We keep getting asked by colleges and drone labs for a frame kit for a five-inch FPV freestyle quadcopter. Students build it, wire it, run it at full throttle on a tethered stand inside a net, then strip it for the next group. I want it in our catalogue: bare frame only, 2,000 kits a year, selling at about 75 euros, so it should cost us no more than 30 to make. How and where it's made is up to you.

Customers bring their own gear. Propellers go up to 5.1 inch; motors have four M3 holes on a 16 mm circle and pull 15 N each. Boards are 30.5 mm square on M3 or 20 mm on M2, with speed controllers up to 46 mm square. The video unit is 20 or 25.5 mm square on its screws, and up to 33.5 mm square and 14.5 mm high outside. The FPV camera is 19 to 20 mm wide and must tilt 0 to 45 degrees. There's a 160 g action camera on the usual three-prong M5 joint, and a 250 g battery, 35 mm tall, on a 20 x 1.5 mm strap. Take both at 8 g. Also find places for a 4 mm antenna stem, an 18 mm square satellite receiver, a 3 mm thick radio receiver and a 9 mm buzzer.

The bare frame should weigh under 175 g and fit a drawer 225 mm square and 60 mm deep, with the antenna out. Students will break arms, so one arm must come off without stripping the electronics, and labs want few kinds of spares. They need to reach the main boards by hand, without tools; everything else on the frame should need one hex key. It will swing into the stand, so allow 30 N sideways at a motor, and people pick it up round the body, say a 50 N squeeze. It has to sit level on a bench.

The designer's answer:

**What loads the frame**

Five cases matter: 15 N upwards at each motor, 30 N sideways at a motor, a 50 N squeeze on the body, the battery at 8 g (0.25 × 9.81 × 8 = 20 N) and the action camera at 8 g (13 N). Teaching use adds repeated dismantling, so threads that are used often go into metal.

**Where the four motors stand**

A 5.1 inch propeller sweeps 129.5 mm. The nose must hold a 20 mm camera between two supports, which makes it 35.2 mm wide at propeller height. Motors on a 133 mm square would bring the propellers within 1.7 mm of the centre line, straight through the nose. A square wide enough to clear it by 7.2 mm needs arms of 126.7 mm.

I choose a wide X, 179 mm across and 141 mm lengthways, with each motor 114 mm from the centre. At rest, propellers clear each other by 11.5 mm and the nose by 7.2 mm; thrust and knocks use up most of the gap at the nose. The larger square would make the arms bend about 1.6 times as far.

**One plate or separate arms**

A one-piece frame saves screws, but a broken arm then means stripping everything, and its blank would be about 210 × 170 mm. Separate arms win. Each is clamped between a 2.5 mm bottom plate and a 3 mm centre plate by two M3 screws. One arm serves all four corners by being turned over, so labs stock one spare.

The arm's root is a fork, open towards the centre, that straddles the board screws. Take out the two clamp screws, ease that corner's stack screw half a turn, and the arm slides straight out under the built-up boards.

**Arm section and sheet material**

Carbon laminate would be the stiff choice, but it costs several times as much, and five kinds of plate must fit the 30 euro aim. Aluminium arms would weigh nearly twice as much as phenolic ones and stay bent after a knock. I use phenolic laminate, routed from sheet, with its stronger direction along the arm.

The weakest section is at the outer clamp hole: 15 N × 76.8 mm = 1,152 N·mm on 8 × 5²/6 = 33 mm³ gives 35 MPa, even if the plates give no help. Phenolic takes roughly 100 MPa in bending. With a modulus of 8 GPa the motor rises 15 × 72.8³/(3 × 8,000 × 87.5) = 2.8 mm. An arm 4 mm thick would rise 5.4 mm, so 5 mm stays.

Sideways, 30 N × 57 mm on 5 × 8.4²/6 = 59 mm³ gives 29 MPa.

**Keeping the arms square**

At 0.9 N·m an M3 screw pulls about 0.9/(0.2 × 0.003) = 1,500 N, enough for friction to hold the side knock: that puts 30 × 95.5/20.7 = 138 N on the outer screw, whose two faces hold about 2 × 0.15 × 1,500 = 450 N. Students will leave screws loose, though, and a 3.2 mm hole lets an M3 shift 0.1 mm each way. So a cross-shaped limit plate sits between the roots, with 0.05 mm of play at each face. A soft sleeve above it takes up the rattle.

Clamp threads are steel press nuts in the centre plate, flanges on top, so the screws pull them tighter into their seats. The screw heads are sunk 0.6 mm, which gives an M3 × 10 its full 3 mm of thread.

**Nose, body height and top plate**

Six bought aluminium standoffs, 28 mm long, leave 20 mm between centre plate and top plate for the boards. Two milled 7075 brackets form the nose. Soft mounts pressed into them leave 20 mm for the camera; a pivot hole and curved slots give the 45 degrees of tilt.

The 2 mm top plate spans 68.6 mm under the battery: 20 × 68.6/4 = 343 N·mm on about 17 mm³ is 20 MPa. Two rubber strips stand 2 mm proud and hold the battery 0.35 mm above the screw heads.

**Camera, antenna and small electronics**

The action camera sits on a TPU tower, held by four screws that also hold the front of the top plate. For the satellite receiver, a mast that clears a 35 mm battery would stand over 70 mm high and miss the drawer. It goes in a tray behind the tail instead, on the same soft piece as the antenna tube. Buzzer and radio receiver sit in soft holders stretched over the standoffs, without screws.

**Side covers that open by hand**

Screwed covers would need a tool. Each main cover is a polycarbonate shell with a latch tongue at both ends, hooked round a standoff. Bending a tongue 9.5 degrees carries its barb past the standoff, and with both sprung the cover pulls off sideways. Rigid saddles locate it lengthways, and two stops pass a hand's squeeze into the top plate's edge. The video bay has its own vented walls, which clip to the standoffs.

**Making 2,000 sets**

The laminate pieces are routed, so they need no dedicated tools. Seven soft pieces a kit make 14,000 a year, enough to mould them in TPU rather than print them. Covers are moulded in PC and skids in PA6. That makes eleven moulds, so I shape the soft pieces to leave theirs without slides; only the camera tower needs two. The battery strips are die-cut.

**Wires and the order of building**

Motor leads enter under an arch in each cover, 8.4 mm above the centre plate. The battery lead leaves through a window in the top plate, and the antenna lead passes an opening in the tail mount.

Nuts go in first, then limit plate, sleeve and centre plate, lined up by slack stack screws. Arms follow, then brackets, standoffs, holders, top plate, camera tower and covers. Battery strips and skids come last. The tower's screws stop when their heads sink 0.3 mm into the soft base; they never get the full 0.9 N·m.

**Check against the brief**

- Drawer: met, 210 × 202 × 53 mm.
- Mass: met on the design figure of 158 g, with every screw counted as steel; the first kit must be weighed.
- Thrust of 15 N: met for the arm's strength in a single run, at 35 MPa, or about 70 at the clamp hole's edge, against 100. Its life over many runs isn't shown and must be worked out from the laminate's fatigue figures; a wider root is the remedy. The clamp plates are to be tested, and so is vibration, since the 2.8 mm of bend may upset tuning.
- Side knock of 30 N: met in bending with the clamp screws tight, at 29 MPa in the arm's shank and 15 × 57/35 = 24 MPa more at full thrust, against 100. A knock at propeller height adds about 30 × 27.5/50 = 16.5 MPa of shear, to be compared with the laminate's shear strength before release.
- Battery at 8 g: met for the top plate's bending, 20 MPa; the strap's hold sideways is to be tested. Action camera at 8 g: the soft tower's give is to be tested.
- Squeeze of 50 N: to be tested, as each cover's air slots weaken its shell.
- Propellers: clear at rest and, by these sums, under load. At full thrust the arm's end tilts by about 1.5 × 2.8/72.8 = 0.058, which brings a propeller 27.5 mm above the arm's middle 1.6 mm inwards, 1.2 mm of it towards the nose. A 30 N knock bends the arm 30 × 72.8³/(3 × 8,000 × 247) = 2 mm sideways. If it lands at propeller height it also twists the arm by 30 × 27.5 × 72.8/(2,000 × 200) = 0.15, with the shear modulus taken low at 2 GPa, and that adds 4.1 mm. Of these 6.1 mm, 3.8 mm go towards the nose, and the worst slant of the knock adds 0.4 mm. That leaves 7.2 − 1.2 − 3.8 − 0.4 = 1.8 mm at the nose, and about 4.5 mm between propellers. Motors 107.5 mm from the centre would have 2.1 mm at the nose and need 4.7 mm. The clamp plates' give is not in these sums, so the 1.8 mm is to be tested.
- Motors, boards, cameras and small electronics: met at the sizes given. The strap has a 1.7 mm gap each side.
- Camera tilt, 0 to 45 degrees: met. The mounts' slots allow it, and the notch in the top plate's front edge, 21 mm wide at its back, makes room. At 45 degrees a camera body 20 mm high and deep reaches 14.1 − 12 = 2.1 mm behind its pivot at the plate's underside, 3.1 mm short of the notch's back. There the sloping sides stand 10.5 + 1.3 × 3.1/5 − 10 = 1.3 mm from the camera. A notch 14.6 mm wide would leave less than 0.1 mm, and the plate can shift that far on its screws.
- Arm swap: met, though the motor's leads must be freed.
- Boards by hand: met in layout, but not yet for repeated use. A latch tongue is about 2.5 mm thick and 9 mm long, so bending it 9.5 degrees (0.166) strains it by at least 2.5 × 0.166/(2 × 9) = 2.3%, and more at its root, against roughly 2% for polycarbonate that is bent often. The tongue must be made longer or thinner before the moulds are cut; then latch force and wear are to be tested.
- One hex key: met for the frame's own screws, 2 mm; the M1.6, M2 and M5 screws for the customer's cameras, small boards and video unit need tools of their own. With cap heads those are a 1.5 and a 4 mm key, and the M2 nuts take a 4 mm spanner: will the buyer accept these three as well?
- Level on a bench: to be checked on a flat table. The lowest screw heads clear it by only 0.85 mm, and M2 cap heads under the bottom plate, 2 mm high, by 0.5 mm.
- 2,000 a year: met by the choice of processes.
- Cost: not costed. Phenolic sheet, one arm for four places and catalogue hardware serve it, but routing, milling, hardware, packing and each kit's share of eleven moulds must be priced against the 30 euros before release.

Weak spots that stay open: phenolic is far less stiff and tough than carbon, so this frame is for the tethered stand and I do not release it for free flight; the buyer must be asked whether the catalogue can carry that restriction. On the bare frame, two screws hold each skid by a shallow thread they form in the motor holes, with about 1.4 mm of laminate beside each hole. If refitting strips or splits them in trials, M3 screws with nuts must replace these. The satellite tray is exposed, so its rails are meant to fold.

design.py (build123d, millimetres) builds the pieces and their assembly, and ends with product, the parts list, where each made piece names the folder of its shop programs. Its other words: bodies: what moves as one, the first standing still; joins: how the copies of a body hold; joints: a tree, each at 0 in the pose drawn; after: joints that move first; holds_by: the pair that keeps a setting, or hand, or load; order: each copy with the way it comes from, and how far; show: about six seconds of the product at work; comes_out: pulls right out; part_of: the larger machine; limbs: a latch, tab or flap that bends as part of its piece; carries: the load of its use; yearly: how many are made in a year; spec: the ratings, loads, sizes and flows of such a product. Part 1 of 2:

FILE: design.py
"""Frame kit of a five-inch FPV freestyle quadcopter, wide X. The nose points to -y; motors, boards and cameras are the buyer's."""
import math

from build123d import *


# Layout
MOTOR_RADIUS, ARM_ANGLE = 114, 38.2
ARM_T, BOTTOM_T, CENTRE_T, TOP_T, LIMIT_T = 5, 2.5, 3, 2, 2.5
SKID_H, STANDOFF_L, STANDOFF_D = 5, 28, 5
Z_FLOOR = SKID_H  # top of the bottom plate, underside of the arms
Z_BOTTOM, Z_CENTRE, Z_TOP = Z_FLOOR - BOTTOM_T, Z_FLOOR + ARM_T, Z_FLOOR + STANDOFF_L
Z_DECK = Z_TOP + TOP_T
EDGE = 0.4
DRAFT, SOFT_DRAFT = 1, 0.6
STANDING = (Align.CENTER, Align.CENTER, Align.MIN)
M3, M3_CLEAR, M2_CLEAR = 3, 3.2, 2.2
FRONT_POST, MID_POST, REAR_POST = (13, -34.3), (13, 34.3), (10, 77)
BRACKET_IN, BRACKET_T, BOSS_T = 12, 3, 5.6  # the nose stays 7 clear of 5.1 inch propellers at rest
EAR_IN = BRACKET_IN - 0.2
NOSE_TOP_SCREW = (BRACKET_IN + BOSS_T / 2, -63)
NOSE_LOW_SCREW = (BRACKET_IN + BOSS_T / 2, -74.8)
STACK, SMALL_STACK, VIDEO_PATTERN, VIDEO_Y = 30.5, 20, 25.5, 56.2  # flight stack M3 and M2, HD video unit M1.6 or M2
STACK_SCREW_L = 28


def on_arm(along, across):
    """A place on the rear right arm, in the frame's x and y."""
    c, s = math.cos(math.radians(ARM_ANGLE)), math.sin(math.radians(ARM_ANGLE))
    return along * c - across * s, along * s + across * c


def in_arm(x, y):
    """The same place along and across the arm."""
    c, s = math.cos(math.radians(ARM_ANGLE)), math.sin(math.radians(ARM_ANGLE))
    return x * c + y * s, y * c - x * s


def flip_x(corners):
    return [(-x, y, *rest) for x, y, *rest in corners]


def flip_y(corners):
    return [(x, -y, *rest) for x, y, *rest in corners]


def pair(*places):
    return [*places, *flip_x(places)]


def four(*places):
    return pair(*places, *flip_y(places))


def whole(half):
    """The right half of an outline and its mirror image."""
    return half + flip_x([c for c in reversed(half) if c[0]])


# Arm clamp; outlines are corners (x, y, radius)
LOBE_END, LOBE_HALF, WAIST, CLAMP_END = 41.2, 5.6, 19.5, 29.8
OUTER_SCREW = on_arm(37.2, 0)
INNER_SCREW = (9, 18.5)
CLAMP_SCREWS = four(OUTER_SCREW, INNER_SCREW)
FLARE = (*on_arm(34.9, LOBE_HALF), 7)
WAIST_CORNER = (WAIST, WAIST * math.tan(math.radians(ARM_ANGLE)) - LOBE_HALF / math.cos(math.radians(ARM_ANGLE)), 6)
LOBE_CORNER = (*on_arm(LOBE_END, -LOBE_HALF), 1.5)
NUT_HOLE, NUT_GRIP, NUT_FLANGE_D, NUT_FLANGE_T = 4.2, 0.08, 5.5, 0.6  # the knurl's crests are 4.5 across and bite into the laminate; drawn as a plain shank
CLAMP_SHANK, KEY_SHANK = CENTRE_T - 0.1, LIMIT_T - 0.1
HEAD_SEAT_D, HEAD_SINK = 6, 0.6  # sunk heads give each M3 x 10 a full 3 of thread in its nut

# Limit plate and sleeve
KEY_HALF, KEY_X, KEY_Y, KEY_R, KEY_PLAY = 4, 12, 17, 2, 0.05
KEY_SCREWS = [(0, 11), (0, -11)]
SLEEVE_LIP, SLEEVE_LEAD, CENTRE_HOLE = 1.6, 0.6, 5
SLEEVE_GRIP, BEAD_D, BEAD_H = 0.2, 7.8, 0.4  # the arm roots squeeze the sleeve's flanks, and the centre plate its two beads

# Arm, along x from the middle of the frame
MOTOR_PCD, MOTOR_HOLE, SHAFT_HOLE = 16, 3.1, 7.5  # 16 x 16 motor pattern, clear for M3
PAD_SIDE = [(107.1, 8.9, 4), (MOTOR_RADIUS, 7.7, 12), (121.3, 8.9, 4)]
PAD_TIP = (136.1, 0, 3.8)
ARM_SIDE = [(57, 4.2, 60), (98.8, 3.9, 14), *PAD_SIDE]
ROOT_EDGE = KEY_HALF + KEY_PLAY
ARM_ROOT = [(17.3, CLAMP_END, 2), (ROOT_EDGE, 22, 3)]
# The root is a fork round the screws of both stack patterns: with its two clamp screws out, an arm slides out of a built craft
FORK_LOW, FORK_HIGH, FORK_END = 0.5, 4.3, 23.4
ARM_COS, ARM_SIN = math.cos(math.radians(ARM_ANGLE)), math.sin(math.radians(ARM_ANGLE))
ARM_FORK = [
    ((ROOT_EDGE + FORK_HIGH * ARM_SIN) / ARM_COS, FORK_HIGH, 1), (FORK_END, FORK_HIGH, 1.6), (FORK_END, FORK_LOW, 1.6),
    ((ROOT_EDGE - FORK_LOW * ARM_COS) / ARM_SIN, FORK_LOW, 0.8), ((ROOT_EDGE + LOBE_HALF * ARM_COS) / ARM_SIN, -LOBE_HALF, 3)]
ARM_OUTLINE = [
    (LOBE_END - 3, -LOBE_HALF, 20), *flip_y(ARM_SIDE), PAD_TIP, *reversed(ARM_SIDE), (LOBE_END - 1, LOBE_HALF, 0),
    *[(*in_arm(x, y), r) for x, y, r in [FLARE, *ARM_ROOT]], *ARM_FORK]
PAD_WINDOW = [(122.5, -2.9, 0.8), (127.7, 0, 0.8), (122.5, 2.9, 0.8)]
MOTOR_HOLES = [(MOTOR_RADIUS + MOTOR_PCD / 2 * math.cos(math.radians(a)), MOTOR_PCD / 2 * math.sin(math.radians(a))) for a in (45, 135, 225, 315)]

# Centre plate
CENTRE_QUARTER = [WAIST_CORNER, LOBE_CORNER, (*on_arm(LOBE_END, LOBE_HALF), 1.2), FLARE, ARM_ROOT[0]]
CENTRE_OUTLINE = whole(flip_y(CENTRE_QUARTER[::-1]) + CENTRE_QUARTER)
CENTRE_WINDOW = [(0, -9, 1.5), (8, 0, 1.5), (0, 9, 1.5), (-8, 0, 1.5)]
CENTRE_END_WINDOW = [(0, 19, 1.2), (7, 26.5, 1.2), (-7, 26.5, 1.2)]
CENTRE_SIDE_WINDOW = [(10.5, 0, 1.2), (16, -6, 1.2), (16, 6, 1.2)]

# Bottom plate
FLOOR_EAR, FLOOR_HALF, TAIL_HALF, NOTCH_HALF = -79.1, 15.4, 18.2, 7.3
SHOULDER_Y = 29.3
LOWER_LOBE = (LOBE_END / math.cos(math.radians(ARM_ANGLE)) - SHOULDER_Y * math.tan(math.radians(ARM_ANGLE)), SHOULDER_Y, 1.2)
BOTTOM_OUTLINE = whole([
    (NOTCH_HALF, -74.1, 1.2), (EAR_IN, FLOOR_EAR, 0.6), (BRACKET_IN + BOSS_T, FLOOR_EAR, 0.6), (BRACKET_IN + BOSS_T, -71.5, 2), (FLOOR_HALF, -67.5, 3),
    (FLOOR_HALF, -46.5, 2), (17.3, -44.3, 2), (17.3, -SHOULDER_Y, 11), *flip_y([LOWER_LOBE, LOBE_CORNER, WAIST_CORNER]),
    WAIST_CORNER, LOBE_CORNER, LOWER_LOBE, (TAIL_HALF, SHOULDER_Y, 10),
    (TAIL_HALF, 75.5, 3), (12.5, 81, 2), (7.5, 81, 2), (4, 77.5, 2)])
FLOOR_WINDOWS = [
    [(0.8, -43.6, 1), (0.8, -52.8, 1), (6.5, -50.9, 1), (6.7, -42, 1)],
    [(0.8, -54.7, 1), (0.8, -69.2, 1), (5.5, -65.6, 1), (6.2, -52.9, 1)]]
BAY_WINDOWS = [
    [(1, 46.5, 1.2), (7, 50, 1.2), (7, 63, 1.2), (1, 66.5, 1.2)],
    [(1, 33, 1.2), (7, 33, 1.2), (7, 45, 1.2), (1, 42.5, 1.2)],
    [(1, 70, 1.2), (7, 67, 1.2), (7, 72, 1.2), (1, 75, 1.2)]]
BUZZER_Y, SOUND_HOLE = -37.7, 4.2

# Top plate and battery pad
TOP_EAR, TOP_NOTCH, TOP_HALF = -66.3, -61.3, 15.3
TOP_NOTCH_HALF = 10.5  # clears a 20 mm camera tilted to 45 degrees
TOP_OUTLINE = whole([
    (TOP_NOTCH_HALF, TOP_NOTCH, 1.2), (EAR_IN, TOP_EAR, 0.6), (BRACKET_IN + BOSS_T, TOP_EAR, 2), (BRACKET_IN + BOSS_T, -51, 3), (TOP_HALF, -42, 3),
    (TOP_HALF, -38.5, 2), (16.3, -36.5, 2), (16.3, -32.5, 2), (TOP_HALF, -30.5, 2),
    (TOP_HALF, 30.5, 1.5), (16.8, 33, 1.5), (14.6, 42, 20), (13.4, 55, 60), (12.5, 72.5, 1.5), (14.8, 76.4, 1), (12, 80.4, 2), (8.2, 80.4, 1.5), (3.7, 75.6, 1.2)])
LEAD_WINDOW = whole([(0, 43.5, 3), (7, 41.5, 0.8), (5.3, 62.1, 0.8), (0, 64, 2)])
MOUNT_WINDOW = whole([(6, -57, 2), (11, -51, 2), (9, -40, 2)])
PAD_T, PAD_SINK, PAD_GAP = 2.5, 0.5, 0.1  # the pad carries the battery 0.35 above the screw heads
PAD_END = [(6, 25.4, 0.3), (11.6, 26.1, 0.5), (3.2, 32.4, 1), (1.7, 32.4, 0.5)]
PAD_OUTLINE = [*flip_y(PAD_END[::-1]), (3.8, 0, 10), *PAD_END]

# Camera bracket, in y and z
STEP_PLAY, BRACKET_EDGE = 0.1, 0.6
CAMERA_Y, CAMERA_Z, CAMERA_WIDTH = -66.5, 21, 20  # 19 and 20 mm micro cameras
BROW, NOSE, TOE = (-75, Z_DECK), (-85, 12), (-81.5, Z_BOTTOM)
BRACKET_REAR = [(-51.5, Z_FLOOR), (-48.5, 13), (-57, Z_TOP)]
BRACKET_OUTLINE = [(TOP_EAR - STEP_PLAY, Z_TOP), (TOP_EAR - STEP_PLAY, Z_DECK), BROW, NOSE, TOE, (FLOOR_EAR - STEP_PLAY, Z_BOTTOM), (FLOOR_EAR - STEP_PLAY, Z_FLOOR), *BRACKET_REAR]
WINDOW_LOW, WINDOW_HIGH = 10.5, 29
CAMERA_WINDOW = whole([(11, WINDOW_LOW - CAMERA_Z, 2), (13.7, 15 - CAMERA_Z, 2), (7.4, WINDOW_HIGH - CAMERA_Z, 2)])  # about the pivot
UPPER_BOSS_PLAN = [(BRACKET_IN, -70), (BRACKET_IN + BRACKET_T, -70), (BRACKET_IN + BOSS_T, -67.5), (BRACKET_IN + BOSS_T, -59), (BRACKET_IN, -59)]
LOWER_BOSS_PLAN = [(BRACKET_IN, NOSE[0]), (BRACKET_IN + BOSS_T, NOSE[0]), (BRACKET_IN + BOSS_T, -71.5), (BRACKET_IN + BRACKET_T, -67.5), (BRACKET_IN, -67.5)]
LOWER_BOSS_SIDE = [(-85, 4.5), (-85, Z_BOTTOM), (-67.5, Z_BOTTOM), (-67.5, WINDOW_LOW), (-82.3, WINDOW_LOW)]

# Standoff
THREAD_DEPTH, PILOT_D, PILOT_DEPTH, POST_EDGE = 6, 2.5, 7.5, 0.3

# Camera soft mount
SOFT_FLANGE, SOFT_RIM, SOFT_PLUG, SOFT_WALL = BRACKET_IN - CAMERA_WIDTH / 2, 0.9, 2.8, 1.6
SOFT_GRIP, CRUSH_R, CRUSH = 0.04, 0.8, 0.25  # the window squeezes the plug a little, and its ribs by 0.25
TILT_RADIUS, TILT_RANGE = 5, 45

# Action camera mount
HINGE_Y, HINGE_Z, MOUNT_TOP, MOUNT_BASE = -48.7, 45.5, 53, 2.8
MOUNT_SCREW_L, MOUNT_SQUEEZE = 8, 0.3  # the mount screws are drawn up only until their heads sink this far into the soft base, which presses the top plate down
CHEEK_CORES, CHEEK_CORE = [(9.5, HINGE_Y + way * 6) for way in (1, -1)], (2.2, 1.8, 5)
FINGER_T, FINGER_GAP, HINGE_HOLE, NUT_FLATS, HEAD_POCKET = 3, 3.2, 5.3, 8.3, 9.2  # three-prong action camera joint, M5 x 20 and DIN 1587 nut
CROWN_X, CROWN_HALF, MOUNT_HALF = 10.2, 3, BRACKET_IN + BOSS_T
MOUNT_PLAN = whole([
    (NOTCH_HALF, TOP_NOTCH, 1.2), (EAR_IN, TOP_EAR, 0.6), (MOUNT_HALF, TOP_EAR, 2.5), (MOUNT_HALF, -51, 3), (15.6, -42, 3),
    (16.2, -31.1, 3), (9.8, -31.1, 3), (9, 2 * HINGE_Y - TOP_NOTCH, 1)])
CHEEK_FOOT, GUSSET_FOOT = (11.8, 44.3), (MOUNT_HALF, 39.5)
WING_TOP = ((11.8, -56.3, 44.3), (17.3, -57.2, 41), (12, -51, 46))
RIB_TOP, RIB_CORNER = ((NOTCH_HALF, -58.3, 40.7), (10.2, -62, 37.5), (11.5, -58.3, 39.5)), (11.5, -57, 41)
SCALLOP_Y, SCALLOP_D, HEAD_ROOM, ROOF_ANGLE = -61.5, 10.4, 6.6, 38

# Heights on the standoffs
GUARD_GAP, SEAT_GAP = 0.1, 0.2
LOW_CLIP, HOOK, HIGH_CLIP, SADDLE = (Z_FLOOR + GUARD_GAP, 9.6), (18, 24.3), (25.6, 29.6), (30.9, Z_TOP - GUARD_GAP)
EYE_FOOT = LOW_CLIP[1] + SEAT_GAP

# Holders and antenna mount; each soft seat is GRIP under the size of what it holds
GRIP = 0.3
EYE_BORE, EYE_D, EYE_LEAD, EYE_CONE, EYE_LEG = STANDOFF_D - GRIP, 7.6, 0.4, 0.9, (1, 3.4)
BUZZER_D, CUP_WALL, CUP_H, CUP_LIP, WEB_T, WEB_H, WEB_BLEND = 9, 1.3, 9.5, 0.4, 1.6, 4, 1.5  # 9 mm buzzer, up to 8 high
RECEIVER_POCKET, RECEIVER_H, RECEIVER_T, RIB_PITCH, RIB_R = (16, 4), 10, 3, 7, 0.9  # receivers 3 to 4 thick
TUBE_TOP, TUBE_LEAN, TUBE_D, TUBE_SLIT, TUBE_L, ANTENNA_D = (0, 89.9, 36), 20, 10.5, 1, 17, 4
TUBE_DEEP, TUBE_COLLAR, TUBE_BACK = 9, 6, 3.1  # below its collar the tube's back is open, for the mould's core
TUBE_SECTION = whole([(TUBE_D / 2, -TUBE_DEEP / 2, 0), (TUBE_D / 2, TUBE_DEEP / 2, 4)])
GUSSET = whole([(TUBE_D / 2, -3.6, 0), (8.4, -8.6, 2), (8.4, -TUBE_L, 0)])
LEDGE_Z, GABLE_Z, GABLE_HALF = 22, 19, 6.2
GABLE = whole([(GABLE_HALF, Z_FLOOR), (GABLE_HALF, GABLE_Z - GABLE_HALF), (0, GABLE_Z)])
WEB_REAR, DECK_REAR, DECK_Z = 81, 84.8, 16
GPS_SIZE, GPS_WALL, GPS_WINDOW, TRAY_FRONT, RAIL_T = 18, 1.6, 12, 95.4, 2  # 18 x 18 satellite receiver
TRAY_SIZE, TRAY_H = GPS_SIZE - GRIP + 2 * GPS_WALL, (LEDGE_Z - DECK_Z) * math.cos(math.radians(TUBE_LEAN))
TUBE_PLANE, TRAY_PLANE = (Plane(at).rotated((-TUBE_LEAN, 0, 0)) for at in (TUBE_TOP, (0, TRAY_FRONT, DECK_Z)))

# Stack guard
STACK_WALL, GUARD_IN, GUARD_LIP, GUARD_OUT = 1.8, 16.1, 18.2, 22.9
GUARD_LOW, GUARD_SHOULDER, GUARD_HIGH = HOOK[0], 28.8, SADDLE[1]
GUARD_END, GUARD_HIP, GUARD_CUT, GUARD_TIP = 25.3, 28.5, 30.2, 33.2
GUARD_SECTION = [(GUARD_OUT, GUARD_SHOULDER, 2.5), (20.6, 31.3, 7), (GUARD_LIP, GUARD_HIGH - 0.3, 5), (GUARD_IN - 2.1, GUARD_HIGH + 0.3, 0)]
CEILING = [(17, 29.8), (21, 29.8), (17, 32.2)]  # thickens the shell behind the gills
ARCH_HALF, ARCH_Z = 23.2, 21.4  # a speed controller up to 46 x 46 and its motor leads pass under this arch
GILL_PITCH, GILL_Y, GILL_Z, SCOOP_Z = 15.1, -2.5, 27, 29.2
GILL = [(GUARD_OUT - STACK_WALL, -1.5, 0.6), (GUARD_OUT - STACK_WALL, 10.5, 0.3), (18.1, -6, 0.4)]
SCOOP = [(GUARD_OUT, 0.5, 0), (GUARD_OUT, 13.5, 0), (20.2, 6.3, 0), (20.2, -2.9, 0)]
GILLS, SCOOPS = ([[(x, GILL_Y + k * GILL_PITCH + y, r) for x, y, r in corners] for k in (-1, 0, 1)] for corners in (GILL, SCOOP))
STRAP_W, STRAP_GAP = 21, 1.7  # room for a 20 x 1.5 battery strap
STOP_Y, STOP_L, STOP = 12.2, 3.4, [(TOP_HALF + 0.15, 31.4), (18, 31.4), (18, 32.3), (16.2, 33.8, 0.5), (TOP_HALF + 0.15, 33.8)]  # passes a hand's squeeze into the top plate's edge
LIP_NOTCHES = [
    [(TOP_HALF, -STRAP_W / 2 - 1), (TOP_HALF + STRAP_GAP, -STRAP_W / 2), (TOP_HALF + STRAP_GAP, STRAP_W / 2), (TOP_HALF, STRAP_W / 2 + 1)],
    [(TOP_HALF, -20.3), (17.4, -17.8), (17.4, -16), (TOP_HALF, -13.5)],
    [(TOP_HALF, 12.7), (17.4, 13.5), (TOP_HALF, 18.5)]]
# Latch and saddle, about the axis of the right middle standoff. The hook's heel and barb face its tongue's root,
# so neither a squeeze nor a pull opens it; it is drawn LATCH_PRELOAD into the standoff
LATCH_SLIT, LATCH_ROOT, LATCH_PRELOAD, LATCH_TRAVEL, GUARD_PULL = 1, 25, 0.25, 9.5, 30
HOOK_LAND = STANDOFF_D / 2 - LATCH_PRELOAD
HOOK_INSIDE = [(1.1, -2.5, 0), (2.8, -0.8, 1), (2.8, HOOK_LAND, 2.5), (-1.35, HOOK_LAND, 0.5), (-2.65, 0.9, 0.3)]
HOOK_PLAN = [*HOOK_INSIDE, (-5, 2.6, 0.2), (-4.6, 3.4, 0.3), (0, 3.9, 3), (3, 3.9, 2), (5.2, 2.6, 0.4), (5.2, 1.4, 0.4), (4.6, 0.9, 0), (4.6, -3.2, 0), (9.3, -9, 0), (9.3, -10, 0), (6.7, -9.3, 0)]
LATCH_PILLAR = [(22.3, ARCH_HALF), (22.3, LATCH_ROOT), (19.7, LATCH_ROOT), (20.1, ARCH_HALF)]  # ties the tongue's root to the shell
HOOK_RAMP = [(-5.2, 0), (-5.2, 1.4), (-2.2, 0)]
SADDLE_R = STANDOFF_D / 2 + GUARD_GAP
SADDLE_PLAN = [(-3, -4, 0.3), (-0.8, -SADDLE_R, 1), (SADDLE_R, -SADDLE_R, SADDLE_R), (SADDLE_R, 0.6, 0), (3.7, 0.6, 0.4), (4.1, -4.5, 0), (4.1, -10, 0), (2.6, -10, 0), (-3, -6, 0.5)]
SADDLE_RAMP = [(-3.2, 0), (-3.2, -1.3), (0, 0)]

# Video guard: 34 between the walls, for units up to 33.5 x 33.5 x 14.5
GUARD_WALL, BAY_FRONT, BAY_LIP = 1.2, 41, 12.2
CLIP_BORE, CLIP_D, CLIP_MOUTH, CLIP_LEAD = STANDOFF_D - 0.08, 7.1, 4.3, 25
BAY_NOSE, BAY_REAR = MID_POST[1] + STANDOFF_D / 2, REAR_POST[1] - CLIP_D / 2
BAY_LEAN = ((16.6, 36.3, Z_TOP), (16.6, 73, 19), (14, 73, Z_TOP))
OUTLET = [(47.5, 19.9, 1), (BAY_REAR, 19.9, 1.5), (BAY_REAR, 10, 0.5)]  # lets the air out, and clears a wide unit's corner
VENT_AT, VENT_PITCH, VENT_SIZE, VENT_LEAN = (51, 11), 5.5, (7.5, 2.4), 55

# Skid, along x as the arm is
SKID_FLANGE, SKID_HEEL, SKID_INSET, SKID_WALL = 2, 105.3, 0.2, 1.8
SKID_SCREW_D, SKID_SCREW_L, SKID_HOLE, HEAD_ROOM_R = 3.5, 6, 3.6, (3.3, 3.1)
SHAFT_ROOM = (3, 3.4)  # radii at floor and mouth
PEG_X, PEG_D, PEG_H = 124.2, 3.2, 1.5  # a pilot in the pad's window
KEEL_CORES, KEEL_CORE = (119.9, PEG_X), (1.3, 1, 3.6)
KEEL_X, KEEL = 118.5, [(0, 8, 3.8), (0.8, 9.6, 5.4), (SKID_H - SKID_FLANGE, 10.8, 6.4)]  # height, half length and half width of the dome


def outline(corners, plane=Plane.XY, grow=0):
    """A face through corners (x, y) or (x, y, radius), grown all round if asked."""
    if sum(a[0] * b[1] - a[1] * b[0] for a, b in zip(corners, [*corners[1:], corners[0]])) < 0:
        corners = corners[::-1]
    points, bends = [Vector(*c[:2]) for c in corners], []
    for k, here in enumerate(points):
        radius = (*corners[k], 0)[2]
        back, on = (points[k - 1] - here).normalized(), (points[(k + 1) % len(points)] - here).normalized()
        half = math.acos(back.dot(on)) / 2
        run, rise = radius / math.tan(half), radius / math.sin(half) - radius
        bends.append((here + back * run, here + (back + on).normalized() * rise, here + on * run) if radius else (here,))
    with BuildSketch(plane) as face:
        with BuildLine():
            for before, bend in zip([bends[-1], *bends], bends):
                Line(before[-1], bend[0])
                if len(bend) == 3:
                    ThreePointArc(*bend)
        make_face()
        if grow:
            offset(amount=grow)
    return face.sketch


def faceted(low, high, facets, inset=0):
    """A block from corner to corner, less what lies outside each facet (three points, anticlockwise from outside)."""
    with BuildPart() as block:
        with Locations(low):
            Box(*(b - a for a, b in zip(low, high)), align=Align.MIN)
        for a, b, c in facets:
            normal = (Vector(b) - Vector(a)).cross(Vector(c) - Vector(a))
            split(bisect_by=Plane(a, z_dir=normal).offset(-inset), keep=Keep.BOTTOM)
    return block.part


def upright(a, b):
    """The upright facet from a to b, with its outside on the right."""
    return (*a, 0), (*b, 0), (*b, 1)


def slope_x(a, b):
    """The facet along y through two places (x, z), with its outside on the right."""
    return (a[0], 0, a[1]), (a[0], 1, a[1]), (b[0], 0, b[1])


def slope_y(a, b):
    """The facet along x through two places (y, z), with its outside on the right."""
    return (1, *a), (0, *a), (0, *b)


def square(side, y=0):
    return [(x, y + v) for x, v in four((side / 2, side / 2))]


def make_arm():
    with BuildPart() as arm:
        extrude(outline(ARM_OUTLINE), ARM_T)
        chamfer(arm.edges().filter_by(Plane.XY), EDGE)
        extrude(outline(PAD_WINDOW), ARM_T, mode=Mode.SUBTRACT)
        with Locations((MOTOR_RADIUS, 0)):
            Hole(SHAFT_HOLE / 2)
        with Locations(*MOTOR_HOLES):
            Hole(MOTOR_HOLE / 2)
        with Locations(in_arm(*OUTER_SCREW), in_arm(*INNER_SCREW)):
            Hole(M3_CLEAR / 2)
    return arm.part


def make_bottom_plate():
    with BuildPart() as plate:
        extrude(outline(BOTTOM_OUTLINE), BOTTOM_T)
        chamfer(plate.edges().group_by(Axis.Z)[-1], EDGE)
        for window in FLOOR_WINDOWS + BAY_WINDOWS:
            extrude(outline(window), BOTTOM_T, mode=Mode.SUBTRACT)
            extrude(outline(flip_x(window)), BOTTOM_T, mode=Mode.SUBTRACT)
        for window in (CENTRE_END_WINDOW, flip_y(CENTRE_END_WINDOW)):
            extrude(outline(window), BOTTOM_T, mode=Mode.SUBTRACT)
        with Locations(*CLAMP_SCREWS, *KEY_SCREWS, *square(STACK), *pair(FRONT_POST, MID_POST, REAR_POST, NOSE_LOW_SCREW)):
            Hole(M3_CLEAR / 2)
        with Locations(*square(SMALL_STACK), *square(SMALL_STACK, VIDEO_Y), *square(VIDEO_PATTERN, VIDEO_Y)):
            Hole(M2_CLEAR / 2)
        with Locations((0, BUZZER_Y)):
            Hole(SOUND_HOLE / 2)
        with Locations(*CLAMP_SCREWS):
            Cylinder(HEAD_SEAT_D / 2, HEAD_SINK, align=STANDING, mode=Mode.SUBTRACT)
    return plate.part


def make_centre_plate():
    with BuildPart() as plate:
        extrude(outline(CENTRE_OUTLINE), CENTRE_T)
        chamfer(plate.edges().group_by(Axis.Z)[-1], EDGE)
        for window in (CENTRE_WINDOW, CENTRE_END_WINDOW, flip_y(CENTRE_END_WINDOW), CENTRE_SIDE_WINDOW, flip_x(CENTRE_SIDE_WINDOW)):
            extrude(outline(window), CENTRE_T, mode=Mode.SUBTRACT)
        with Locations(*CLAMP_SCREWS, *square(STACK)):
            Hole(NUT_HOLE / 2)
        with Locations(*square(SMALL_STACK)):
            Hole(M2_CLEAR / 2)
    return plate.part


def cross(reach_x, reach_y, half=KEY_HALF):
    quarter = [(reach_x, half, 1), (half, half, KEY_R), (half, reach_y, 1)]
    return whole(flip_y(quarter[::-1]) + quarter)


def make_limit_plate():
    """The key in whose corners the four arm roots seat."""
    with BuildPart() as key:
        extrude(outline(cross(KEY_X, KEY_Y)), LIMIT_T)
        with Locations(*KEY_SCREWS):
            Hole(NUT_HOLE / 2)
        Hole(CENTRE_HOLE / 2)
    return key.part


def make_limit_sleeve():
    """A soft cap that is wedged between the arm roots above the key, with a lip over each long end and a bead round each nut."""
    with BuildPart() as sleeve:
        extrude(outline(cross(KEY_X, KEY_Y + SLEEVE_LIP, ROOT_EDGE + SLEEVE_GRIP)), ARM_T)
        seat = whole([(KEY_Y + SLEEVE_LEAD, 0), (KEY_Y, SLEEVE_LEAD), (KEY_Y, LIMIT_T)])
        extrude(outline(seat, Plane.YZ), 2 * KEY_X, both=True, mode=Mode.SUBTRACT)
        with Locations(*from_above(KEY_SCREWS, ARM_T)):
            Cylinder(BEAD_D / 2, BEAD_H, align=STANDING)
        with Locations(*KEY_SCREWS):
            Hole(NUT_FLANGE_D / 2 + 0.1)
        Hole(CENTRE_HOLE / 2)
    return sleeve.part


def make_top_plate():
    with BuildPart() as plate:
        extrude(outline(TOP_OUTLINE), TOP_T)
        chamfer(plate.edges().group_by(Axis.Z)[-1], EDGE)
        for window in (LEAD_WINDOW, MOUNT_WINDOW):
            extrude(outline(window), TOP_T, mode=Mode.SUBTRACT)
        for recess in (PAD_OUTLINE, flip_x(PAD_OUTLINE)):
            extrude(outline(recess, Plane.XY.offset(TOP_T), PAD_GAP), -PAD_SINK, mode=Mode.SUBTRACT)
        with Locations(*pair(FRONT_POST, MID_POST, REAR_POST, NOSE_TOP_SCREW)):
            Hole(M3_CLEAR / 2)
    return plate.part


def make_battery_pad():
    with BuildPart() as pad:
        extrude(outline(PAD_OUTLINE), PAD_T)
    return pad.part


def make_right_bracket():
    """A ring round the soft mount, stepped over the ears of both plates, with a tapped boss at each."""
    inner = Plane.YZ.offset(BRACKET_IN)
    with BuildPart() as bosses:
        extrude(outline(UPPER_BOSS_PLAN, Plane.XY.offset(WINDOW_HIGH)), Z_DECK - WINDOW_HIGH)
        chamfer([e for e in bosses.edges().group_by(Axis.Z)[-1] if e.center().X > BRACKET_IN + BRACKET_T], BRACKET_EDGE)
        with BuildPart():
            extrude(outline(LOWER_BOSS_PLAN), WINDOW_LOW)
            extrude(outline(LOWER_BOSS_SIDE, inner), BOSS_T, mode=Mode.INTERSECT)
        extrude(outline(BRACKET_OUTLINE, inner), BOSS_T, mode=Mode.INTERSECT)
        split(bisect_by=inner.offset(BRACKET_T / 2))
    with BuildPart() as bracket:
        extrude(outline(BRACKET_OUTLINE, inner), BRACKET_T)
        chamfer([e for e in bracket.edges().filter_by(Plane.YZ) if e.center().Y < TOP_EAR - 1 and e.length > 5], BRACKET_EDGE)
        add(bosses.part)
        extrude(outline(CAMERA_WINDOW, inner.shift_origin((BRACKET_IN, CAMERA_Y, CAMERA_Z))), BOSS_T, mode=Mode.SUBTRACT)
        with Locations((*NOSE_TOP_SCREW, WINDOW_HIGH - 1), (*NOSE_LOW_SCREW, Z_FLOOR)):
            Cylinder(M3 / 2, WINDOW_LOW - Z_FLOOR + 1, align=STANDING, mode=Mode.SUBTRACT)  # tapped M3, right through both bosses to give the tap its run-out
    return bracket.part


def make_left_bracket():
    with BuildPart() as bracket:
        add(make_right_bracket())
        mirror(about=Plane.YZ, mode=Mode.REPLACE)
    return bracket.part


def make_standoff():
    """A catalogue standoff; the knurl that it is held by is not drawn"""
    with BuildPart() as post:
        Cylinder(STANDOFF_D / 2, STANDOFF_L, align=STANDING)
        chamfer(post.edges().filter_by(GeomType.CIRCLE), POST_EDGE)
        with Locations(Plane.XY.offset(STANDOFF_L), Plane.XY.reverse()):
            CounterBoreHole(PILOT_D / 2, M3 / 2, THREAD_DEPTH, PILOT_DEPTH)  # tapped M3
    return post.part


def make_soft_mount():
    """A flange against the camera and a hollow, ribbed plug in the bracket's window; pivot hole and tilt slots for M2."""
    sides = [e for e in outline(CAMERA_WINDOW, grow=CRUSH - CRUSH_R).edges() if e.length > 8]
    with BuildPart() as rib:
        Cylinder(CRUSH_R, SOFT_PLUG - 0.5, align=STANDING)
        chamfer(rib.edges().sort_by(Axis.Z)[-1], 0.4)
    with BuildPart() as mount:
        extrude(outline(CAMERA_WINDOW, grow=SOFT_RIM), -SOFT_FLANGE)
        extrude(outline(CAMERA_WINDOW, grow=SOFT_GRIP), SOFT_PLUG)
        chamfer(mount.edges().group_by(Axis.Z)[-1], 0.4)
        with Locations(*[side @ share for side in sides for share in (0.2, 0.8)]):
            add(rib.part)
        extrude(outline(CAMERA_WINDOW, grow=-SOFT_WALL), SOFT_PLUG, mode=Mode.SUBTRACT)
        with BuildSketch():
            Circle(M2_CLEAR / 2)
            for middle in (0, 180):
                with BuildLine(mode=Mode.PRIVATE) as path:
                    CenterArc((0, 0), TILT_RADIUS, middle - TILT_RANGE, 2 * TILT_RANGE)
                SlotArc(path.edge(), M2_CLEAR)
        extrude(amount=-SOFT_FLANGE, mode=Mode.SUBTRACT)
    return mount.part


def roof(radius):
    """The pointed roof of a round pocket; x is up."""
    c, s = math.cos(math.radians(ROOF_ANGLE)), math.sin(math.radians(ROOF_ANGLE))
    return outline([(0, 0), (radius * c, -radius * s), (radius / c, 0), (radius * c, radius * s)])


def hinge_seat(side):
    """Half of the hinge hole, with the pocket for the nut on the right or for the bolt's head on the left."""
    hinge, grip = Plane((0, HINGE_Y, HINGE_Z), x_dir=(0, 0, 1), z_dir=(side, 0, 0)), 1.5 * FINGER_T + FINGER_GAP
    with BuildPart() as seat:
        with BuildSketch(hinge):
            Circle(HINGE_HOLE / 2)
        extrude(amount=grip)
        with BuildSketch(hinge.offset(grip)):
            if side > 0:
                RegularPolygon(NUT_FLATS / 2, 6, major_radius=False)
                add(outline([(0, 0), (2.4, -NUT_FLATS / 2), (5.6, 0), (2.4, NUT_FLATS / 2)]))
            else:
                Circle(HEAD_POCKET / 2)
                add(roof(HEAD_POCKET / 2))
        extrude(amount=2 * MOUNT_HALF)
    return seat.part


def make_action_mount():
    """Three fingers in a faceted tower, with a wing and a gusset each side round the pockets of the hinge bolt's head and nut."""
    base, foot = Z_DECK + MOUNT_BASE, HINGE_Y - TOP_NOTCH
    front = slope_y((HINGE_Y - CROWN_HALF, MOUNT_TOP), (HINGE_Y - foot, Z_DECK))
    rear = slope_y((HINGE_Y + foot, Z_DECK), (HINGE_Y + CROWN_HALF, MOUNT_TOP))
    with BuildPart() as mount:
        add(faceted((0, TOP_EAR, Z_DECK), (MOUNT_HALF, HINGE_Y + foot, MOUNT_TOP), [front, rear, slope_x(CHEEK_FOOT, (CROWN_X, MOUNT_TOP))]))
        add(faceted((0, TOP_EAR, Z_DECK), (MOUNT_HALF, HINGE_Y, MOUNT_TOP), [front, WING_TOP]))
        add(faceted((0, HINGE_Y, Z_DECK), (MOUNT_HALF, HINGE_Y + foot, MOUNT_TOP), [rear, slope_x(GUSSET_FOOT, (CROWN_X, MOUNT_TOP))]))
        add(faceted((NOTCH_HALF, TOP_EAR, Z_DECK), RIB_CORNER, [RIB_TOP]))
        with Locations((0, TOP_EAR, Z_DECK)):
            Box(MOUNT_HALF, 40, MOUNT_BASE, align=Align.MIN)
        with Locations((NOSE_TOP_SCREW[0], SCALLOP_Y, base)):
            Cylinder(SCALLOP_D / 2, MOUNT_TOP, align=STANDING, mode=Mode.SUBTRACT)
        with Locations(*from_above(CHEEK_CORES, Z_DECK)):
            Cone(*CHEEK_CORE, align=STANDING, mode=Mode.SUBTRACT)
        with Locations((*FRONT_POST, base)):
            Cylinder(HEAD_ROOM / 2, MOUNT_TOP, align=STANDING, mode=Mode.SUBTRACT)
        spread = (MOUNT_TOP - base) * math.tan(math.radians(SOFT_DRAFT))
        gap = [(FINGER_T / 2, base), (FINGER_T / 2 + FINGER_GAP, base), (FINGER_T / 2 + FINGER_GAP + spread, MOUNT_TOP), (FINGER_T / 2 - spread, MOUNT_TOP)]
        extrude(outline(gap, Plane.XZ), -TOP_EAR, mode=Mode.SUBTRACT)
        mirror(about=Plane.YZ)
        extrude(outline(MOUNT_PLAN), MOUNT_TOP + 1, mode=Mode.INTERSECT)
        with Locations(*pair(FRONT_POST, NOSE_TOP_SCREW)):
            Hole(M3_CLEAR / 2)
        for side in (1, -1):
            add(hinge_seat(side), mode=Mode.SUBTRACT)
    return mount.part


def socket(bore, depth, lead):
    """A tool for a round seat below z = 0, with a lead-in at its mouth."""
    with BuildPart() as seat:
        revolve(outline([(0, 0), (bore / 2 + lead, 0), (bore / 2, -2 * lead), (bore / 2, -depth), (0, -depth)], Plane.XZ))
    return seat.part


def eyes(post, low, high):
    """Two sleeves that are stretched on to a pair of standoffs; the cone on top leads a guard's hook up."""
    with BuildPart() as sleeves:
        with Locations(*from_above(pair(post), low)):
            Cylinder(EYE_D / 2, high - low, align=STANDING)
        chamfer(sleeves.edges().group_by(Axis.Z)[-1], EYE_CONE)
    return sleeves.part


def eye_bores(post, low):
    """Their bores, with a lead-in at the foot."""
    with BuildPart() as bores:
        with Locations(*from_below(pair(post), low)):
            add(socket(EYE_BORE, STANDOFF_L, EYE_LEAD))
    return bores.part


def make_buzzer_holder():
    """A lipped cup that grips the buzzer over the sound hole, blended into a web between two eyes."""
    bore, top = (BUZZER_D - GRIP) / 2, Z_FLOOR + CUP_H
    with BuildPart() as holder:
        with BuildSketch(Plane.XY.offset(Z_FLOOR)) as web:
            with Locations((0, FRONT_POST[1] - 1)):
                Rectangle(2 * FRONT_POST[0], WEB_T)
            with Locations((0, BUZZER_Y)):
                Circle(bore + CUP_WALL)
            fillet([v for v in web.vertices() if abs(v.X) < bore + CUP_WALL - 0.1 and abs(v.Y - FRONT_POST[1] + 1) < WEB_T], WEB_BLEND)
        extrude(amount=WEB_H)
        add(eyes(FRONT_POST, Z_FLOOR, HOOK[0] - SEAT_GAP))
        with Locations((0, BUZZER_Y, Z_FLOOR)):
            Cylinder(bore + CUP_WALL, CUP_H, align=STANDING)
        seat = [(0, Z_FLOOR), (bore, Z_FLOOR), (bore, top - 1.4), (bore - CUP_LIP, top - 0.8), (bore + CUP_LIP, top), (0, top)]
        revolve(outline(seat, Plane.XZ.offset(-BUZZER_Y)), Axis((0, BUZZER_Y, 0), (0, 0, 1)), mode=Mode.SUBTRACT)
        add(eye_bores(FRONT_POST, Z_FLOOR), mode=Mode.SUBTRACT)
    return holder.part


def make_receiver_holder():
    """A pocket between two eyes, in which four ribs pinch the receiver."""
    (wide, deep), post_y, floor = RECEIVER_POCKET, MID_POST[1], Z_FLOOR + CUP_WALL
    top = Z_FLOOR + RECEIVER_H
    with BuildPart() as rib:
        Cylinder(RIB_R, top - floor, align=STANDING)
        chamfer(rib.edges().sort_by(Axis.Z)[-1], RIB_R - 0.2)
    with BuildPart() as holder:
        side = whole([(wide / 2 + CUP_WALL, Z_FLOOR), (wide / 2 + CUP_WALL, EYE_FOOT), (MID_POST[0], EYE_FOOT), (MID_POST[0], top)])
        extrude(outline(side, Plane.XZ.offset(-post_y)), deep / 2 + CUP_WALL, both=True)
        add(eyes(MID_POST, EYE_FOOT, HOOK[0] - SEAT_GAP))
        with BuildSketch(Plane.XY.offset(floor)):
            with Locations((0, post_y)):
                RectangleRounded(wide, deep, 0.5)
        extrude(amount=RECEIVER_H, mode=Mode.SUBTRACT)
        with Locations((0, post_y, floor)), GridLocations(RIB_PITCH, RECEIVER_T - GRIP + 2 * RIB_R, 2, 2):
            add(rib.part)
        add(eye_bores(MID_POST, EYE_FOOT), mode=Mode.SUBTRACT)
    return holder.part


def tray_pocket():
    """The satellite receiver's seat; its front wall and the window in its floor are upright, to leave the mould."""
    with BuildPart() as pocket:
        with BuildSketch(TRAY_PLANE.offset(GPS_WALL)) as floor, Locations((0, TRAY_SIZE / 2)):
            RectangleRounded(GPS_SIZE - GRIP, GPS_SIZE - GRIP, 0.8)
        extrude(amount=TRAY_H)
        extrude(floor.sketch, TRAY_H, dir=(0, 0, 1))
        with BuildSketch(TRAY_PLANE.offset(GPS_WALL)), Locations((0, TRAY_SIZE / 2)):
            RectangleRounded(GPS_WINDOW, GPS_WINDOW, 2)
        extrude(amount=GPS_WALL / math.cos(math.radians(TUBE_LEAN)), dir=(0, 0, -1))
    return pocket.part


def antenna_seat():
    """The tube's bore, and the opening in its back."""
    with BuildPart() as seat:
        with Locations(TUBE_PLANE):
            add(socket(ANTENNA_D - GRIP, TUBE_L + 6, EYE_LEAD))
        with BuildSketch(TUBE_PLANE.offset(-TUBE_COLLAR)):
            Rectangle(TUBE_BACK, TUBE_DEEP, align=(Align.CENTER, Align.MIN))
        extrude(amount=-TUBE_L)
    return seat.part


def make_antenna_mount():
    """A gabled web between two eyes carries the slit antenna tube and, on two rails that fold in a tail strike, the satellite receiver's tray."""
    post_x, post_y = REAR_POST
    with BuildPart() as mount:
        add(eyes(REAR_POST, EYE_FOOT, HIGH_CLIP[0] - SEAT_GAP))
        extrude(outline(whole([(0, post_y), (post_x, post_y - 2), (post_x, WEB_REAR), (0, WEB_REAR)]), Plane.XY.offset(EYE_FOOT)), LEDGE_Z - EYE_FOOT)
        with Locations(*from_above(pair((GABLE_HALF + EYE_LEG[0] / 2, post_y)), Z_FLOOR)):  # legs, which stand in the mouths of the lower clips
            Box(*EYE_LEG, LEDGE_Z - Z_FLOOR, align=STANDING)
        with Locations(*from_above(pair((TRAY_SIZE / 2 - RAIL_T / 2, post_y)), DECK_Z)):
            Box(RAIL_T, TRAY_FRONT - post_y, LEDGE_Z - DECK_Z, align=(Align.CENTER, Align.MIN, Align.MIN))
        extrude(outline([(WEB_REAR, DECK_Z), (DECK_REAR, DECK_Z), (DECK_REAR, LEDGE_Z), (WEB_REAR, LEDGE_Z)], Plane.YZ), post_x, both=True)
        extrude(outline(TUBE_SECTION, TUBE_PLANE), -TUBE_L)
        extrude(outline(GUSSET, Plane(TUBE_TOP, x_dir=(1, 0, 0), z_dir=-TUBE_PLANE.y_dir)), TUBE_DEEP / 2)
        extrude(outline(GABLE, Plane.XZ.offset(-post_y)), 10, both=True, mode=Mode.SUBTRACT)
        tray = outline(whole([(TRAY_SIZE / 2, 0, 0), (TRAY_SIZE / 2, TRAY_SIZE, 2)]), TRAY_PLANE)
        extrude(tray, TRAY_H)
        extrude(tray, LEDGE_Z - DECK_Z, dir=(0, 0, 1))
        add(tray_pocket(), mode=Mode.SUBTRACT)
        add(antenna_seat(), mode=Mode.SUBTRACT)
        with BuildSketch(TUBE_PLANE):
            Rectangle(TUBE_SLIT, TUBE_DEEP / 2, align=(Align.CENTER, Align.MAX))
        extrude(amount=1 - TUBE_L, mode=Mode.SUBTRACT)
        add(eye_bores(REAR_POST, EYE_FOOT), mode=Mode.SUBTRACT)
    return mount.part


def clip_mouth(post):
    """The way into a C-clip from the inside of the body, with its lead-in."""
    x, y = post
    throat = x - math.sqrt(CLIP_BORE ** 2 - CLIP_MOUTH ** 2) / 2 - 0.3
    wide = CLIP_MOUTH / 2 + 3 * math.tan(math.radians(CLIP_LEAD))
    side = [(x, CLIP_MOUTH / 2), (throat, CLIP_MOUTH / 2), (throat - 3, wide)]
    return outline([(u, y + v) for u, v in side + flip_y(side[::-1])])


def slab(x, low, high):
    """A section in x and z between two heights, with draft both ways from a parting at x."""
    reach = 12
    fall = reach * math.tan(math.radians(DRAFT))
    return outline([(x - reach, low + fall), (x, low), (x + reach, low + fall), (x + reach, high - fall), (x, high), (x - reach, high - fall)], Plane.XZ)


def clip(post, toward, low, high):
    """A ring round a standoff, with a web out to the video guard's wall on the side toward it."""
    x, y = post
    reach, edge = TAIL_HALF - x, CLIP_D / 2
    fall = reach * math.tan(math.radians(DRAFT))
    web = [(-0.3, edge - GUARD_WALL), (reach, edge - GUARD_WALL + fall), (reach, edge + 0.3), (-0.3, edge - 0.03)]
    with BuildPart() as ring:
        extrude(outline([(x + u, y + toward * v) for u, v in web]), Z_TOP)
        add(bay_dish(GUARD_WALL / 2), mode=Mode.INTERSECT)
        with Locations(post):
            Cylinder(edge, Z_TOP, align=STANDING)
        extrude(slab(x, low, high), 100, both=True, mode=Mode.INTERSECT)
    return ring.part


def stack_dish(inset=0):
    """The stack guard's body, with a blended shoulder and faceted ends; with an inset, the room inside it."""
    corner, tip, top = (GUARD_OUT, GUARD_END, GUARD_SHOULDER), (GUARD_IN, GUARD_TIP, GUARD_SHOULDER), (GUARD_LIP, GUARD_HIP, GUARD_HIGH)
    rear = [upright(corner[:2], tip[:2]), (corner, tip, top)]
    front = [flip_y(facet[::-1]) for facet in rear]
    section = [(GUARD_OUT, 0), *GUARD_SECTION, (0, GUARD_SECTION[-1][1]), (0, 0)]
    with BuildPart() as dish:
        extrude(outline(section, Plane.XZ, -inset), 40, both=True)
        add(faceted((MID_POST[0], -40, GUARD_LOW - 5), (GUARD_OUT + 1, 40, Z_DECK), rear + front, inset), mode=Mode.INTERSECT)
    return dish.part


def at_post(corners):
    return [(MID_POST[0] + x, MID_POST[1] + y, *rest) for x, y, *rest in corners]


def ramped(plan, heights, ramp, edge):
    """A hook or saddle at the right middle standoff, with a lead-in ramp cut from its face at height edge."""
    with BuildPart() as lug:
        extrude(outline(at_post(plan)), Z_TOP)
        extrude(slab(GUARD_IN, *heights), 50, both=True, mode=Mode.INTERSECT)
        extrude(outline([(MID_POST[0] + x, edge + z) for x, z in ramp], Plane.XZ), 50, both=True, mode=Mode.SUBTRACT)
    return lug.part


def latch_slit():
    """The slit above a tongue, and the room beyond the shell's end; both widen either way from the mould's parting."""
    roof, round_end = HOOK[1] + LATCH_SLIT, 0.45 * LATCH_SLIT
    section = [(LATCH_ROOT, HOOK[1], round_end), (45, HOOK[1]), (45, Z_DECK), (GUARD_CUT, Z_DECK), (GUARD_CUT, roof), (LATCH_ROOT, roof, round_end)]
    with BuildPart() as slit:
        for way in (1, -1):
            extrude(outline(section, Plane.YZ.offset(GUARD_IN)), way * 10, taper=-DRAFT)
    return slit.part


def make_right_stack_guard():
    """A gilled shell. At each end a slit frees a tongue, whose hook snaps round a standoff; above it a rigid saddle seats on the same standoff and keys the guard lengthways."""
    with BuildPart() as guard:
        add(stack_dish())
        add(stack_dish(STACK_WALL), mode=Mode.SUBTRACT)
        split(bisect_by=Plane.YZ.offset(GUARD_IN))
        split(bisect_by=Plane.XY.offset(GUARD_LOW))
        split(bisect_by=Plane.XZ, keep=Keep.BOTTOM)
        extrude(outline(whole([(ARCH_HALF, 0), (ARCH_HALF, ARCH_Z, 1.2)]), Plane.YZ), GUARD_OUT, mode=Mode.SUBTRACT)
        extrude(outline(at_post([*HOOK_INSIDE, (-2.5, -2.5)])), Z_TOP, mode=Mode.SUBTRACT)
        add(ramped(HOOK_PLAN, (HOOK[0], HOOK[1] + LATCH_SLIT / 2), HOOK_RAMP, HOOK[0]))
        add(latch_slit(), mode=Mode.SUBTRACT)
        add(ramped(SADDLE_PLAN, SADDLE, SADDLE_RAMP, SADDLE[1]))
        extrude(outline(LATCH_PILLAR, Plane.XY.offset(GUARD_LOW)), GUARD_SHOULDER - GUARD_LOW)
        extrude(outline(CEILING, Plane.XZ), -GUARD_END - 1)
        extrude(outline(STOP, Plane.XZ.offset(-STOP_Y)), STOP_L / 2, both=True)
        mirror(about=Plane.XZ)
        for opening in GILLS + LIP_NOTCHES:
            extrude(outline(opening, Plane.XY.offset(GILL_Z)), 10, mode=Mode.SUBTRACT)
        for scoop in SCOOPS:
            extrude(outline(scoop, Plane.XY.offset(SCOOP_Z)), 10, mode=Mode.SUBTRACT)
    return guard.part


def make_left_stack_guard():
    with BuildPart() as guard:
        add(make_right_stack_guard())
        mirror(about=Plane.YZ, mode=Mode.REPLACE)
    return guard.part


def bay_dish(inset=0):
    """The transmitter guard's faceted body; with an inset, the room inside it."""
    side = upright((TAIL_HALF, 0), (TAIL_HALF, 1))
    lip = slope_x((TAIL_HALF, GUARD_HIGH - 0.4), (BAY_LIP, GUARD_HIGH - 0.1))
    end = upright((TAIL_HALF, BAY_REAR + GUARD_WALL), (REAR_POST[0], BAY_REAR + GUARD_WALL + 0.15))
    return faceted((REAR_POST[0] - 1, 25, 0), (TAIL_HALF + 1, 85, Z_DECK), [side, BAY_LEAN, lip] + [end] * (not inset), inset)


def make_right_video_guard():
    """A vented wall between the plates, stiffened by a return at its rear end, with a low and a high C-clip on each of its two standoffs."""
    foot, front = LOW_CLIP[0], BAY_NOSE
    bay = [(front, HOOK[0] - 1.5), (BAY_FRONT, HOOK[0] - 1.5, 1), (BAY_FRONT, HIGH_CLIP[0], 1), (front, HIGH_CLIP[0])]  # room for the stack guard's latch
    with BuildPart() as room:
        add(bay_dish(GUARD_WALL))
        split(bisect_by=Plane.XZ.offset(-BAY_REAR), keep=Keep.TOP)
    with BuildPart() as guard:
        add(bay_dish())
        add(room.part, mode=Mode.SUBTRACT)
        split(bisect_by=Plane.YZ.offset(BAY_LIP))
        extrude(outline([(front, foot), *bay, (front, Z_DECK), (REAR_POST[1], Z_DECK), (REAR_POST[1], foot)], Plane.YZ), GUARD_OUT, mode=Mode.INTERSECT)
        with Locations(*from_above((MID_POST, REAR_POST), LOW_CLIP[1])):  # room for the holders' eyes
            Cylinder(EYE_D / 2 + SEAT_GAP, HIGH_CLIP[0] - LOW_CLIP[1], align=STANDING, mode=Mode.SUBTRACT)
        for heights in (LOW_CLIP, HIGH_CLIP):
            add(clip(MID_POST, 1, *heights))
            add(clip(REAR_POST, -1, *heights))
        with Locations(MID_POST, REAR_POST):
            Hole(CLIP_BORE / 2)
        for post in (MID_POST, REAR_POST):
            extrude(clip_mouth(post), Z_DECK, mode=Mode.SUBTRACT)
        with BuildSketch(Plane.YZ):
            add(outline(OUTLET))
            with Locations(VENT_AT), GridLocations(VENT_PITCH, 0, 3, 1):
                SlotOverall(*VENT_SIZE, rotation=VENT_LEAN)
        extrude(amount=GUARD_OUT, mode=Mode.SUBTRACT)
    return guard.part


def make_left_video_guard():
    with BuildPart() as guard:
        add(make_right_video_guard())
        mirror(about=Plane.YZ, mode=Mode.REPLACE)
    return guard.part

def make_skid():
    """A hard flange in the shape of the motor pad, which bears the motor screws' preload, on a cored dome that stands lower than their heads."""
    seat = SKID_H - SKID_FLANGE
    heel = [(SKID_HEEL, PAD_SIDE[0][1], 2.5), *PAD_SIDE[1:]]
    with BuildPart() as skid:
        for height, long, wide in KEEL:
            with BuildSketch(Plane.XY.offset(height)):
                with Locations((KEEL_X, 0)):
                    Ellipse(long, wide)
        loft()
        extrude(outline([*flip_y(heel), PAD_TIP, *heel[::-1]], Plane.XY.offset(seat), -SKID_INSET), SKID_FLANGE)
        with Locations(*MOTOR_HOLES):
            Cone(*HEAD_ROOM_R, seat, align=STANDING, mode=Mode.SUBTRACT)
            Hole(SKID_HOLE / 2)
        with Locations((MOTOR_RADIUS, 0, SKID_WALL)):
            Cone(*SHAFT_ROOM, SKID_H - SKID_WALL, align=STANDING, mode=Mode.SUBTRACT)
        with Locations((PEG_X, 0, SKID_H)):
            Cylinder(PEG_D / 2, PEG_H, align=STANDING)
        chamfer(skid.edges().group_by(Axis.Z)[-1], 0.5)
        with Locations(*[(x, 0) for x in KEEL_CORES]):
            Cone(*KEEL_CORE, align=STANDING, mode=Mode.SUBTRACT)
    return skid.part


def make_press_nut(shank):
    """A knurled M3 press nut for carbon plate; its flange stands on z = 0."""
    with BuildPart() as nut:
        Cylinder(NUT_FLANGE_D / 2, NUT_FLANGE_T, align=STANDING)
        Cylinder((NUT_HOLE + NUT_GRIP) / 2, shank, align=(Align.CENTER, Align.CENTER, Align.MAX))
        chamfer(nut.edges().sort_by(Axis.Z)[0], 0.3)
        with Locations((0, 0, NUT_FLANGE_T)):
            CounterSinkHole(M3 / 2, M3 / 2 + 0.3, counter_sink_angle=90)
    return nut.part


def make_screw(length, d=M3):
    """A button head of ISO 7380 M3 on a thread of diameter d."""
    with BuildPart() as screw:
        with BuildSketch(Plane.XZ):
            with BuildLine():
                Polyline((1.15, 1.65), (0, 1.65), (0, -length), (1.15, -length), (d / 2, d / 2 - 1.14 - length), (d / 2, 0), (2.85, 0), (2.85, 0.25))
                RadiusArc((2.85, 0.25), (1.15, 1.65), -3.2)
            make_face()
        revolve(axis=Axis.Z)
        with BuildSketch(Plane.XY.offset(1.65)):
            RegularPolygon(0.99, 6, major_radius=False)
        extrude(amount=-1.1, mode=Mode.SUBTRACT)
    return screw.part


def from_below(places, z):
    return [Location((x, y, z), (180, 0, 0)) for x, y in places]


def from_above(places, z):
    return [Location((x, y, z)) for x, y in places]


ARM_TURNS = [ARM_ANGLE, 180 - ARM_ANGLE, 180 + ARM_ANGLE, -ARM_ANGLE]  # rear right, rear left, front left, front right
ARM_PLACES = [Rot(0, 0, turn) * (Location((0, 0, Z_CENTRE), (180, 0, 0)) if k % 2 else Pos(0, 0, Z_FLOOR)) for k, turn in enumerate(ARM_TURNS)]
SKID_SCREWS = [Rot(0, 0, turn) * place for turn, first in zip(ARM_TURNS, (0, 0, 0, 1)) for place in from_below(MOTOR_HOLES[first::2], SKID_H - SKID_FLANGE)]
POSTS = pair(FRONT_POST) + pair(MID_POST) + pair(REAR_POST)

if __name__ == "__main__":
    arm, skid, standoff, soft_mount, pad = make_arm(), make_skid(), make_standoff(), make_soft_mount(), make_battery_pad()
    clamp_nut, key_nut = make_press_nut(CLAMP_SHANK), make_press_nut(KEY_SHANK)
    screw_6, screw_10, stack_screw = make_screw(6), make_screw(10), make_screw(STACK_SCREW_L)
    mount_screw, skid_screw = make_screw(MOUNT_SCREW_L), make_screw(SKID_SCREW_L, SKID_SCREW_D)
    assembly = Compound(children=[
        Location((0, 0, Z_BOTTOM)) * make_bottom_plate(),  # Bottom plate-1
        Location((0, 0, Z_FLOOR)) * make_limit_plate(),  # Limit plate-1
        Location((0, 0, Z_FLOOR)) * make_limit_sleeve(),  # Limit sleeve-1
        *[place * arm for place in ARM_PLACES],  # Arm
        Location((0, 0, Z_CENTRE)) * make_centre_plate(),  # Centre plate-1
        Location((0, 0, Z_TOP)) * make_top_plate(),  # Top plate-1
        *[Location((0, 0, Z_DECK - PAD_SINK), (0, 0, turn)) * pad for turn in (0, 180)],  # Battery pad
        Location((0, 0, 0)) * make_right_bracket(),  # Right bracket-1
        Location((0, 0, 0)) * make_left_bracket(),  # Left bracket-1
        *[Location((side * BRACKET_IN, CAMERA_Y, CAMERA_Z), (90, side * 90, 0)) * soft_mount for side in (1, -1)],  # Soft mount
        *[place * standoff for place in from_above(POSTS, Z_FLOOR)],  # Standoff
        Location((0, 0, 0)) * make_action_mount(),  # Action mount-1
        Location((0, 0, 0)) * make_antenna_mount(),  # Antenna mount-1
        Location((0, 0, 0)) * make_buzzer_holder(),  # Buzzer holder-1
        Location((0, 0, 0)) * make_receiver_holder(),  # Receiver holder-1
        Location((0, 0, 0)) * make_right_stack_guard(),  # Right stack guard-1
        Location((0, 0, 0)) * make_left_stack_guard(),  # Left stack guard-1
        Location((0, 0, 0)) * make_right_video_guard(),  # Right video guard-1
        Location((0, 0, 0)) * make_left_video_guard(),  # Left video guard-1
        *[Location((0, 0, 0), (0, 0, turn)) * skid for turn in ARM_TURNS],  # Skid
        *[place * clamp_nut for place in from_above(CLAMP_SCREWS + square(STACK), Z_CENTRE + CENTRE_T)],  # Clamp nut
        *[place * key_nut for place in from_above(KEY_SCREWS, Z_FLOOR + LIMIT_T)],  # Key nut
        *[place * screw_10 for place in from_below(CLAMP_SCREWS, Z_BOTTOM + HEAD_SINK)],  # Arm screw
        *[place * stack_screw for place in from_below(square(STACK), Z_BOTTOM)],  # Stack screw
        *[place * screw_6 for place in from_below(KEY_SCREWS + pair(NOSE_LOW_SCREW) + POSTS, Z_BOTTOM) + from_above(POSTS[2:], Z_DECK)],  # Plate screw
        *[place * mount_screw for place in from_above(pair(NOSE_TOP_SCREW, FRONT_POST), Z_DECK + MOUNT_BASE - MOUNT_SQUEEZE)],  # Mount screw
        *[place * skid_screw for place in SKID_SCREWS],  # Skid screw
    ])


def screw_thread(d, pitch, start, end):
    return {"male": True, "d": d, "pitch": pitch, "from": [0, 0, -start], "to": [0, 0, -end]}


def copies(name, first, last):
    return [f"{name}-{k}" for k in range(first, last + 1)]


def made(folder, material, finish, **more):
    return {"folder": folder, "material": material, "finish": finish, **more}


def tapped(place, start, end):
    return {"male": False, "d": M3, "pitch": 0.5, "from": [*place, start], "to": [*place, end]}


CARBON, SMOKED, SOFT = ("phenolic laminate", "#303233 plastic"), ("PC", "#3e4243 plastic"), ("TPU", "#1c2022 plastic")
ANODISED = "#17191b anodised"
THRUST, SQUEEZE = 15, 50  # newtons: one 2207 motor at full throttle, and a hand round the body
UP, DOWN = [0, 0, 1], [0, 0, -1]
SIDES, ENDS = (("Right", 1, 1), ("Left", -1, 2)), (("front", -1), ("rear", 1))
LATCHES = [f"{name.lower()} {end} latch" for name, *_ in SIDES for end, _ in ENDS]

product = {
    "name": "Five-inch FPV quadcopter frame",
    "yearly": 2000,
    "part_of": "five-inch FPV quadcopter",
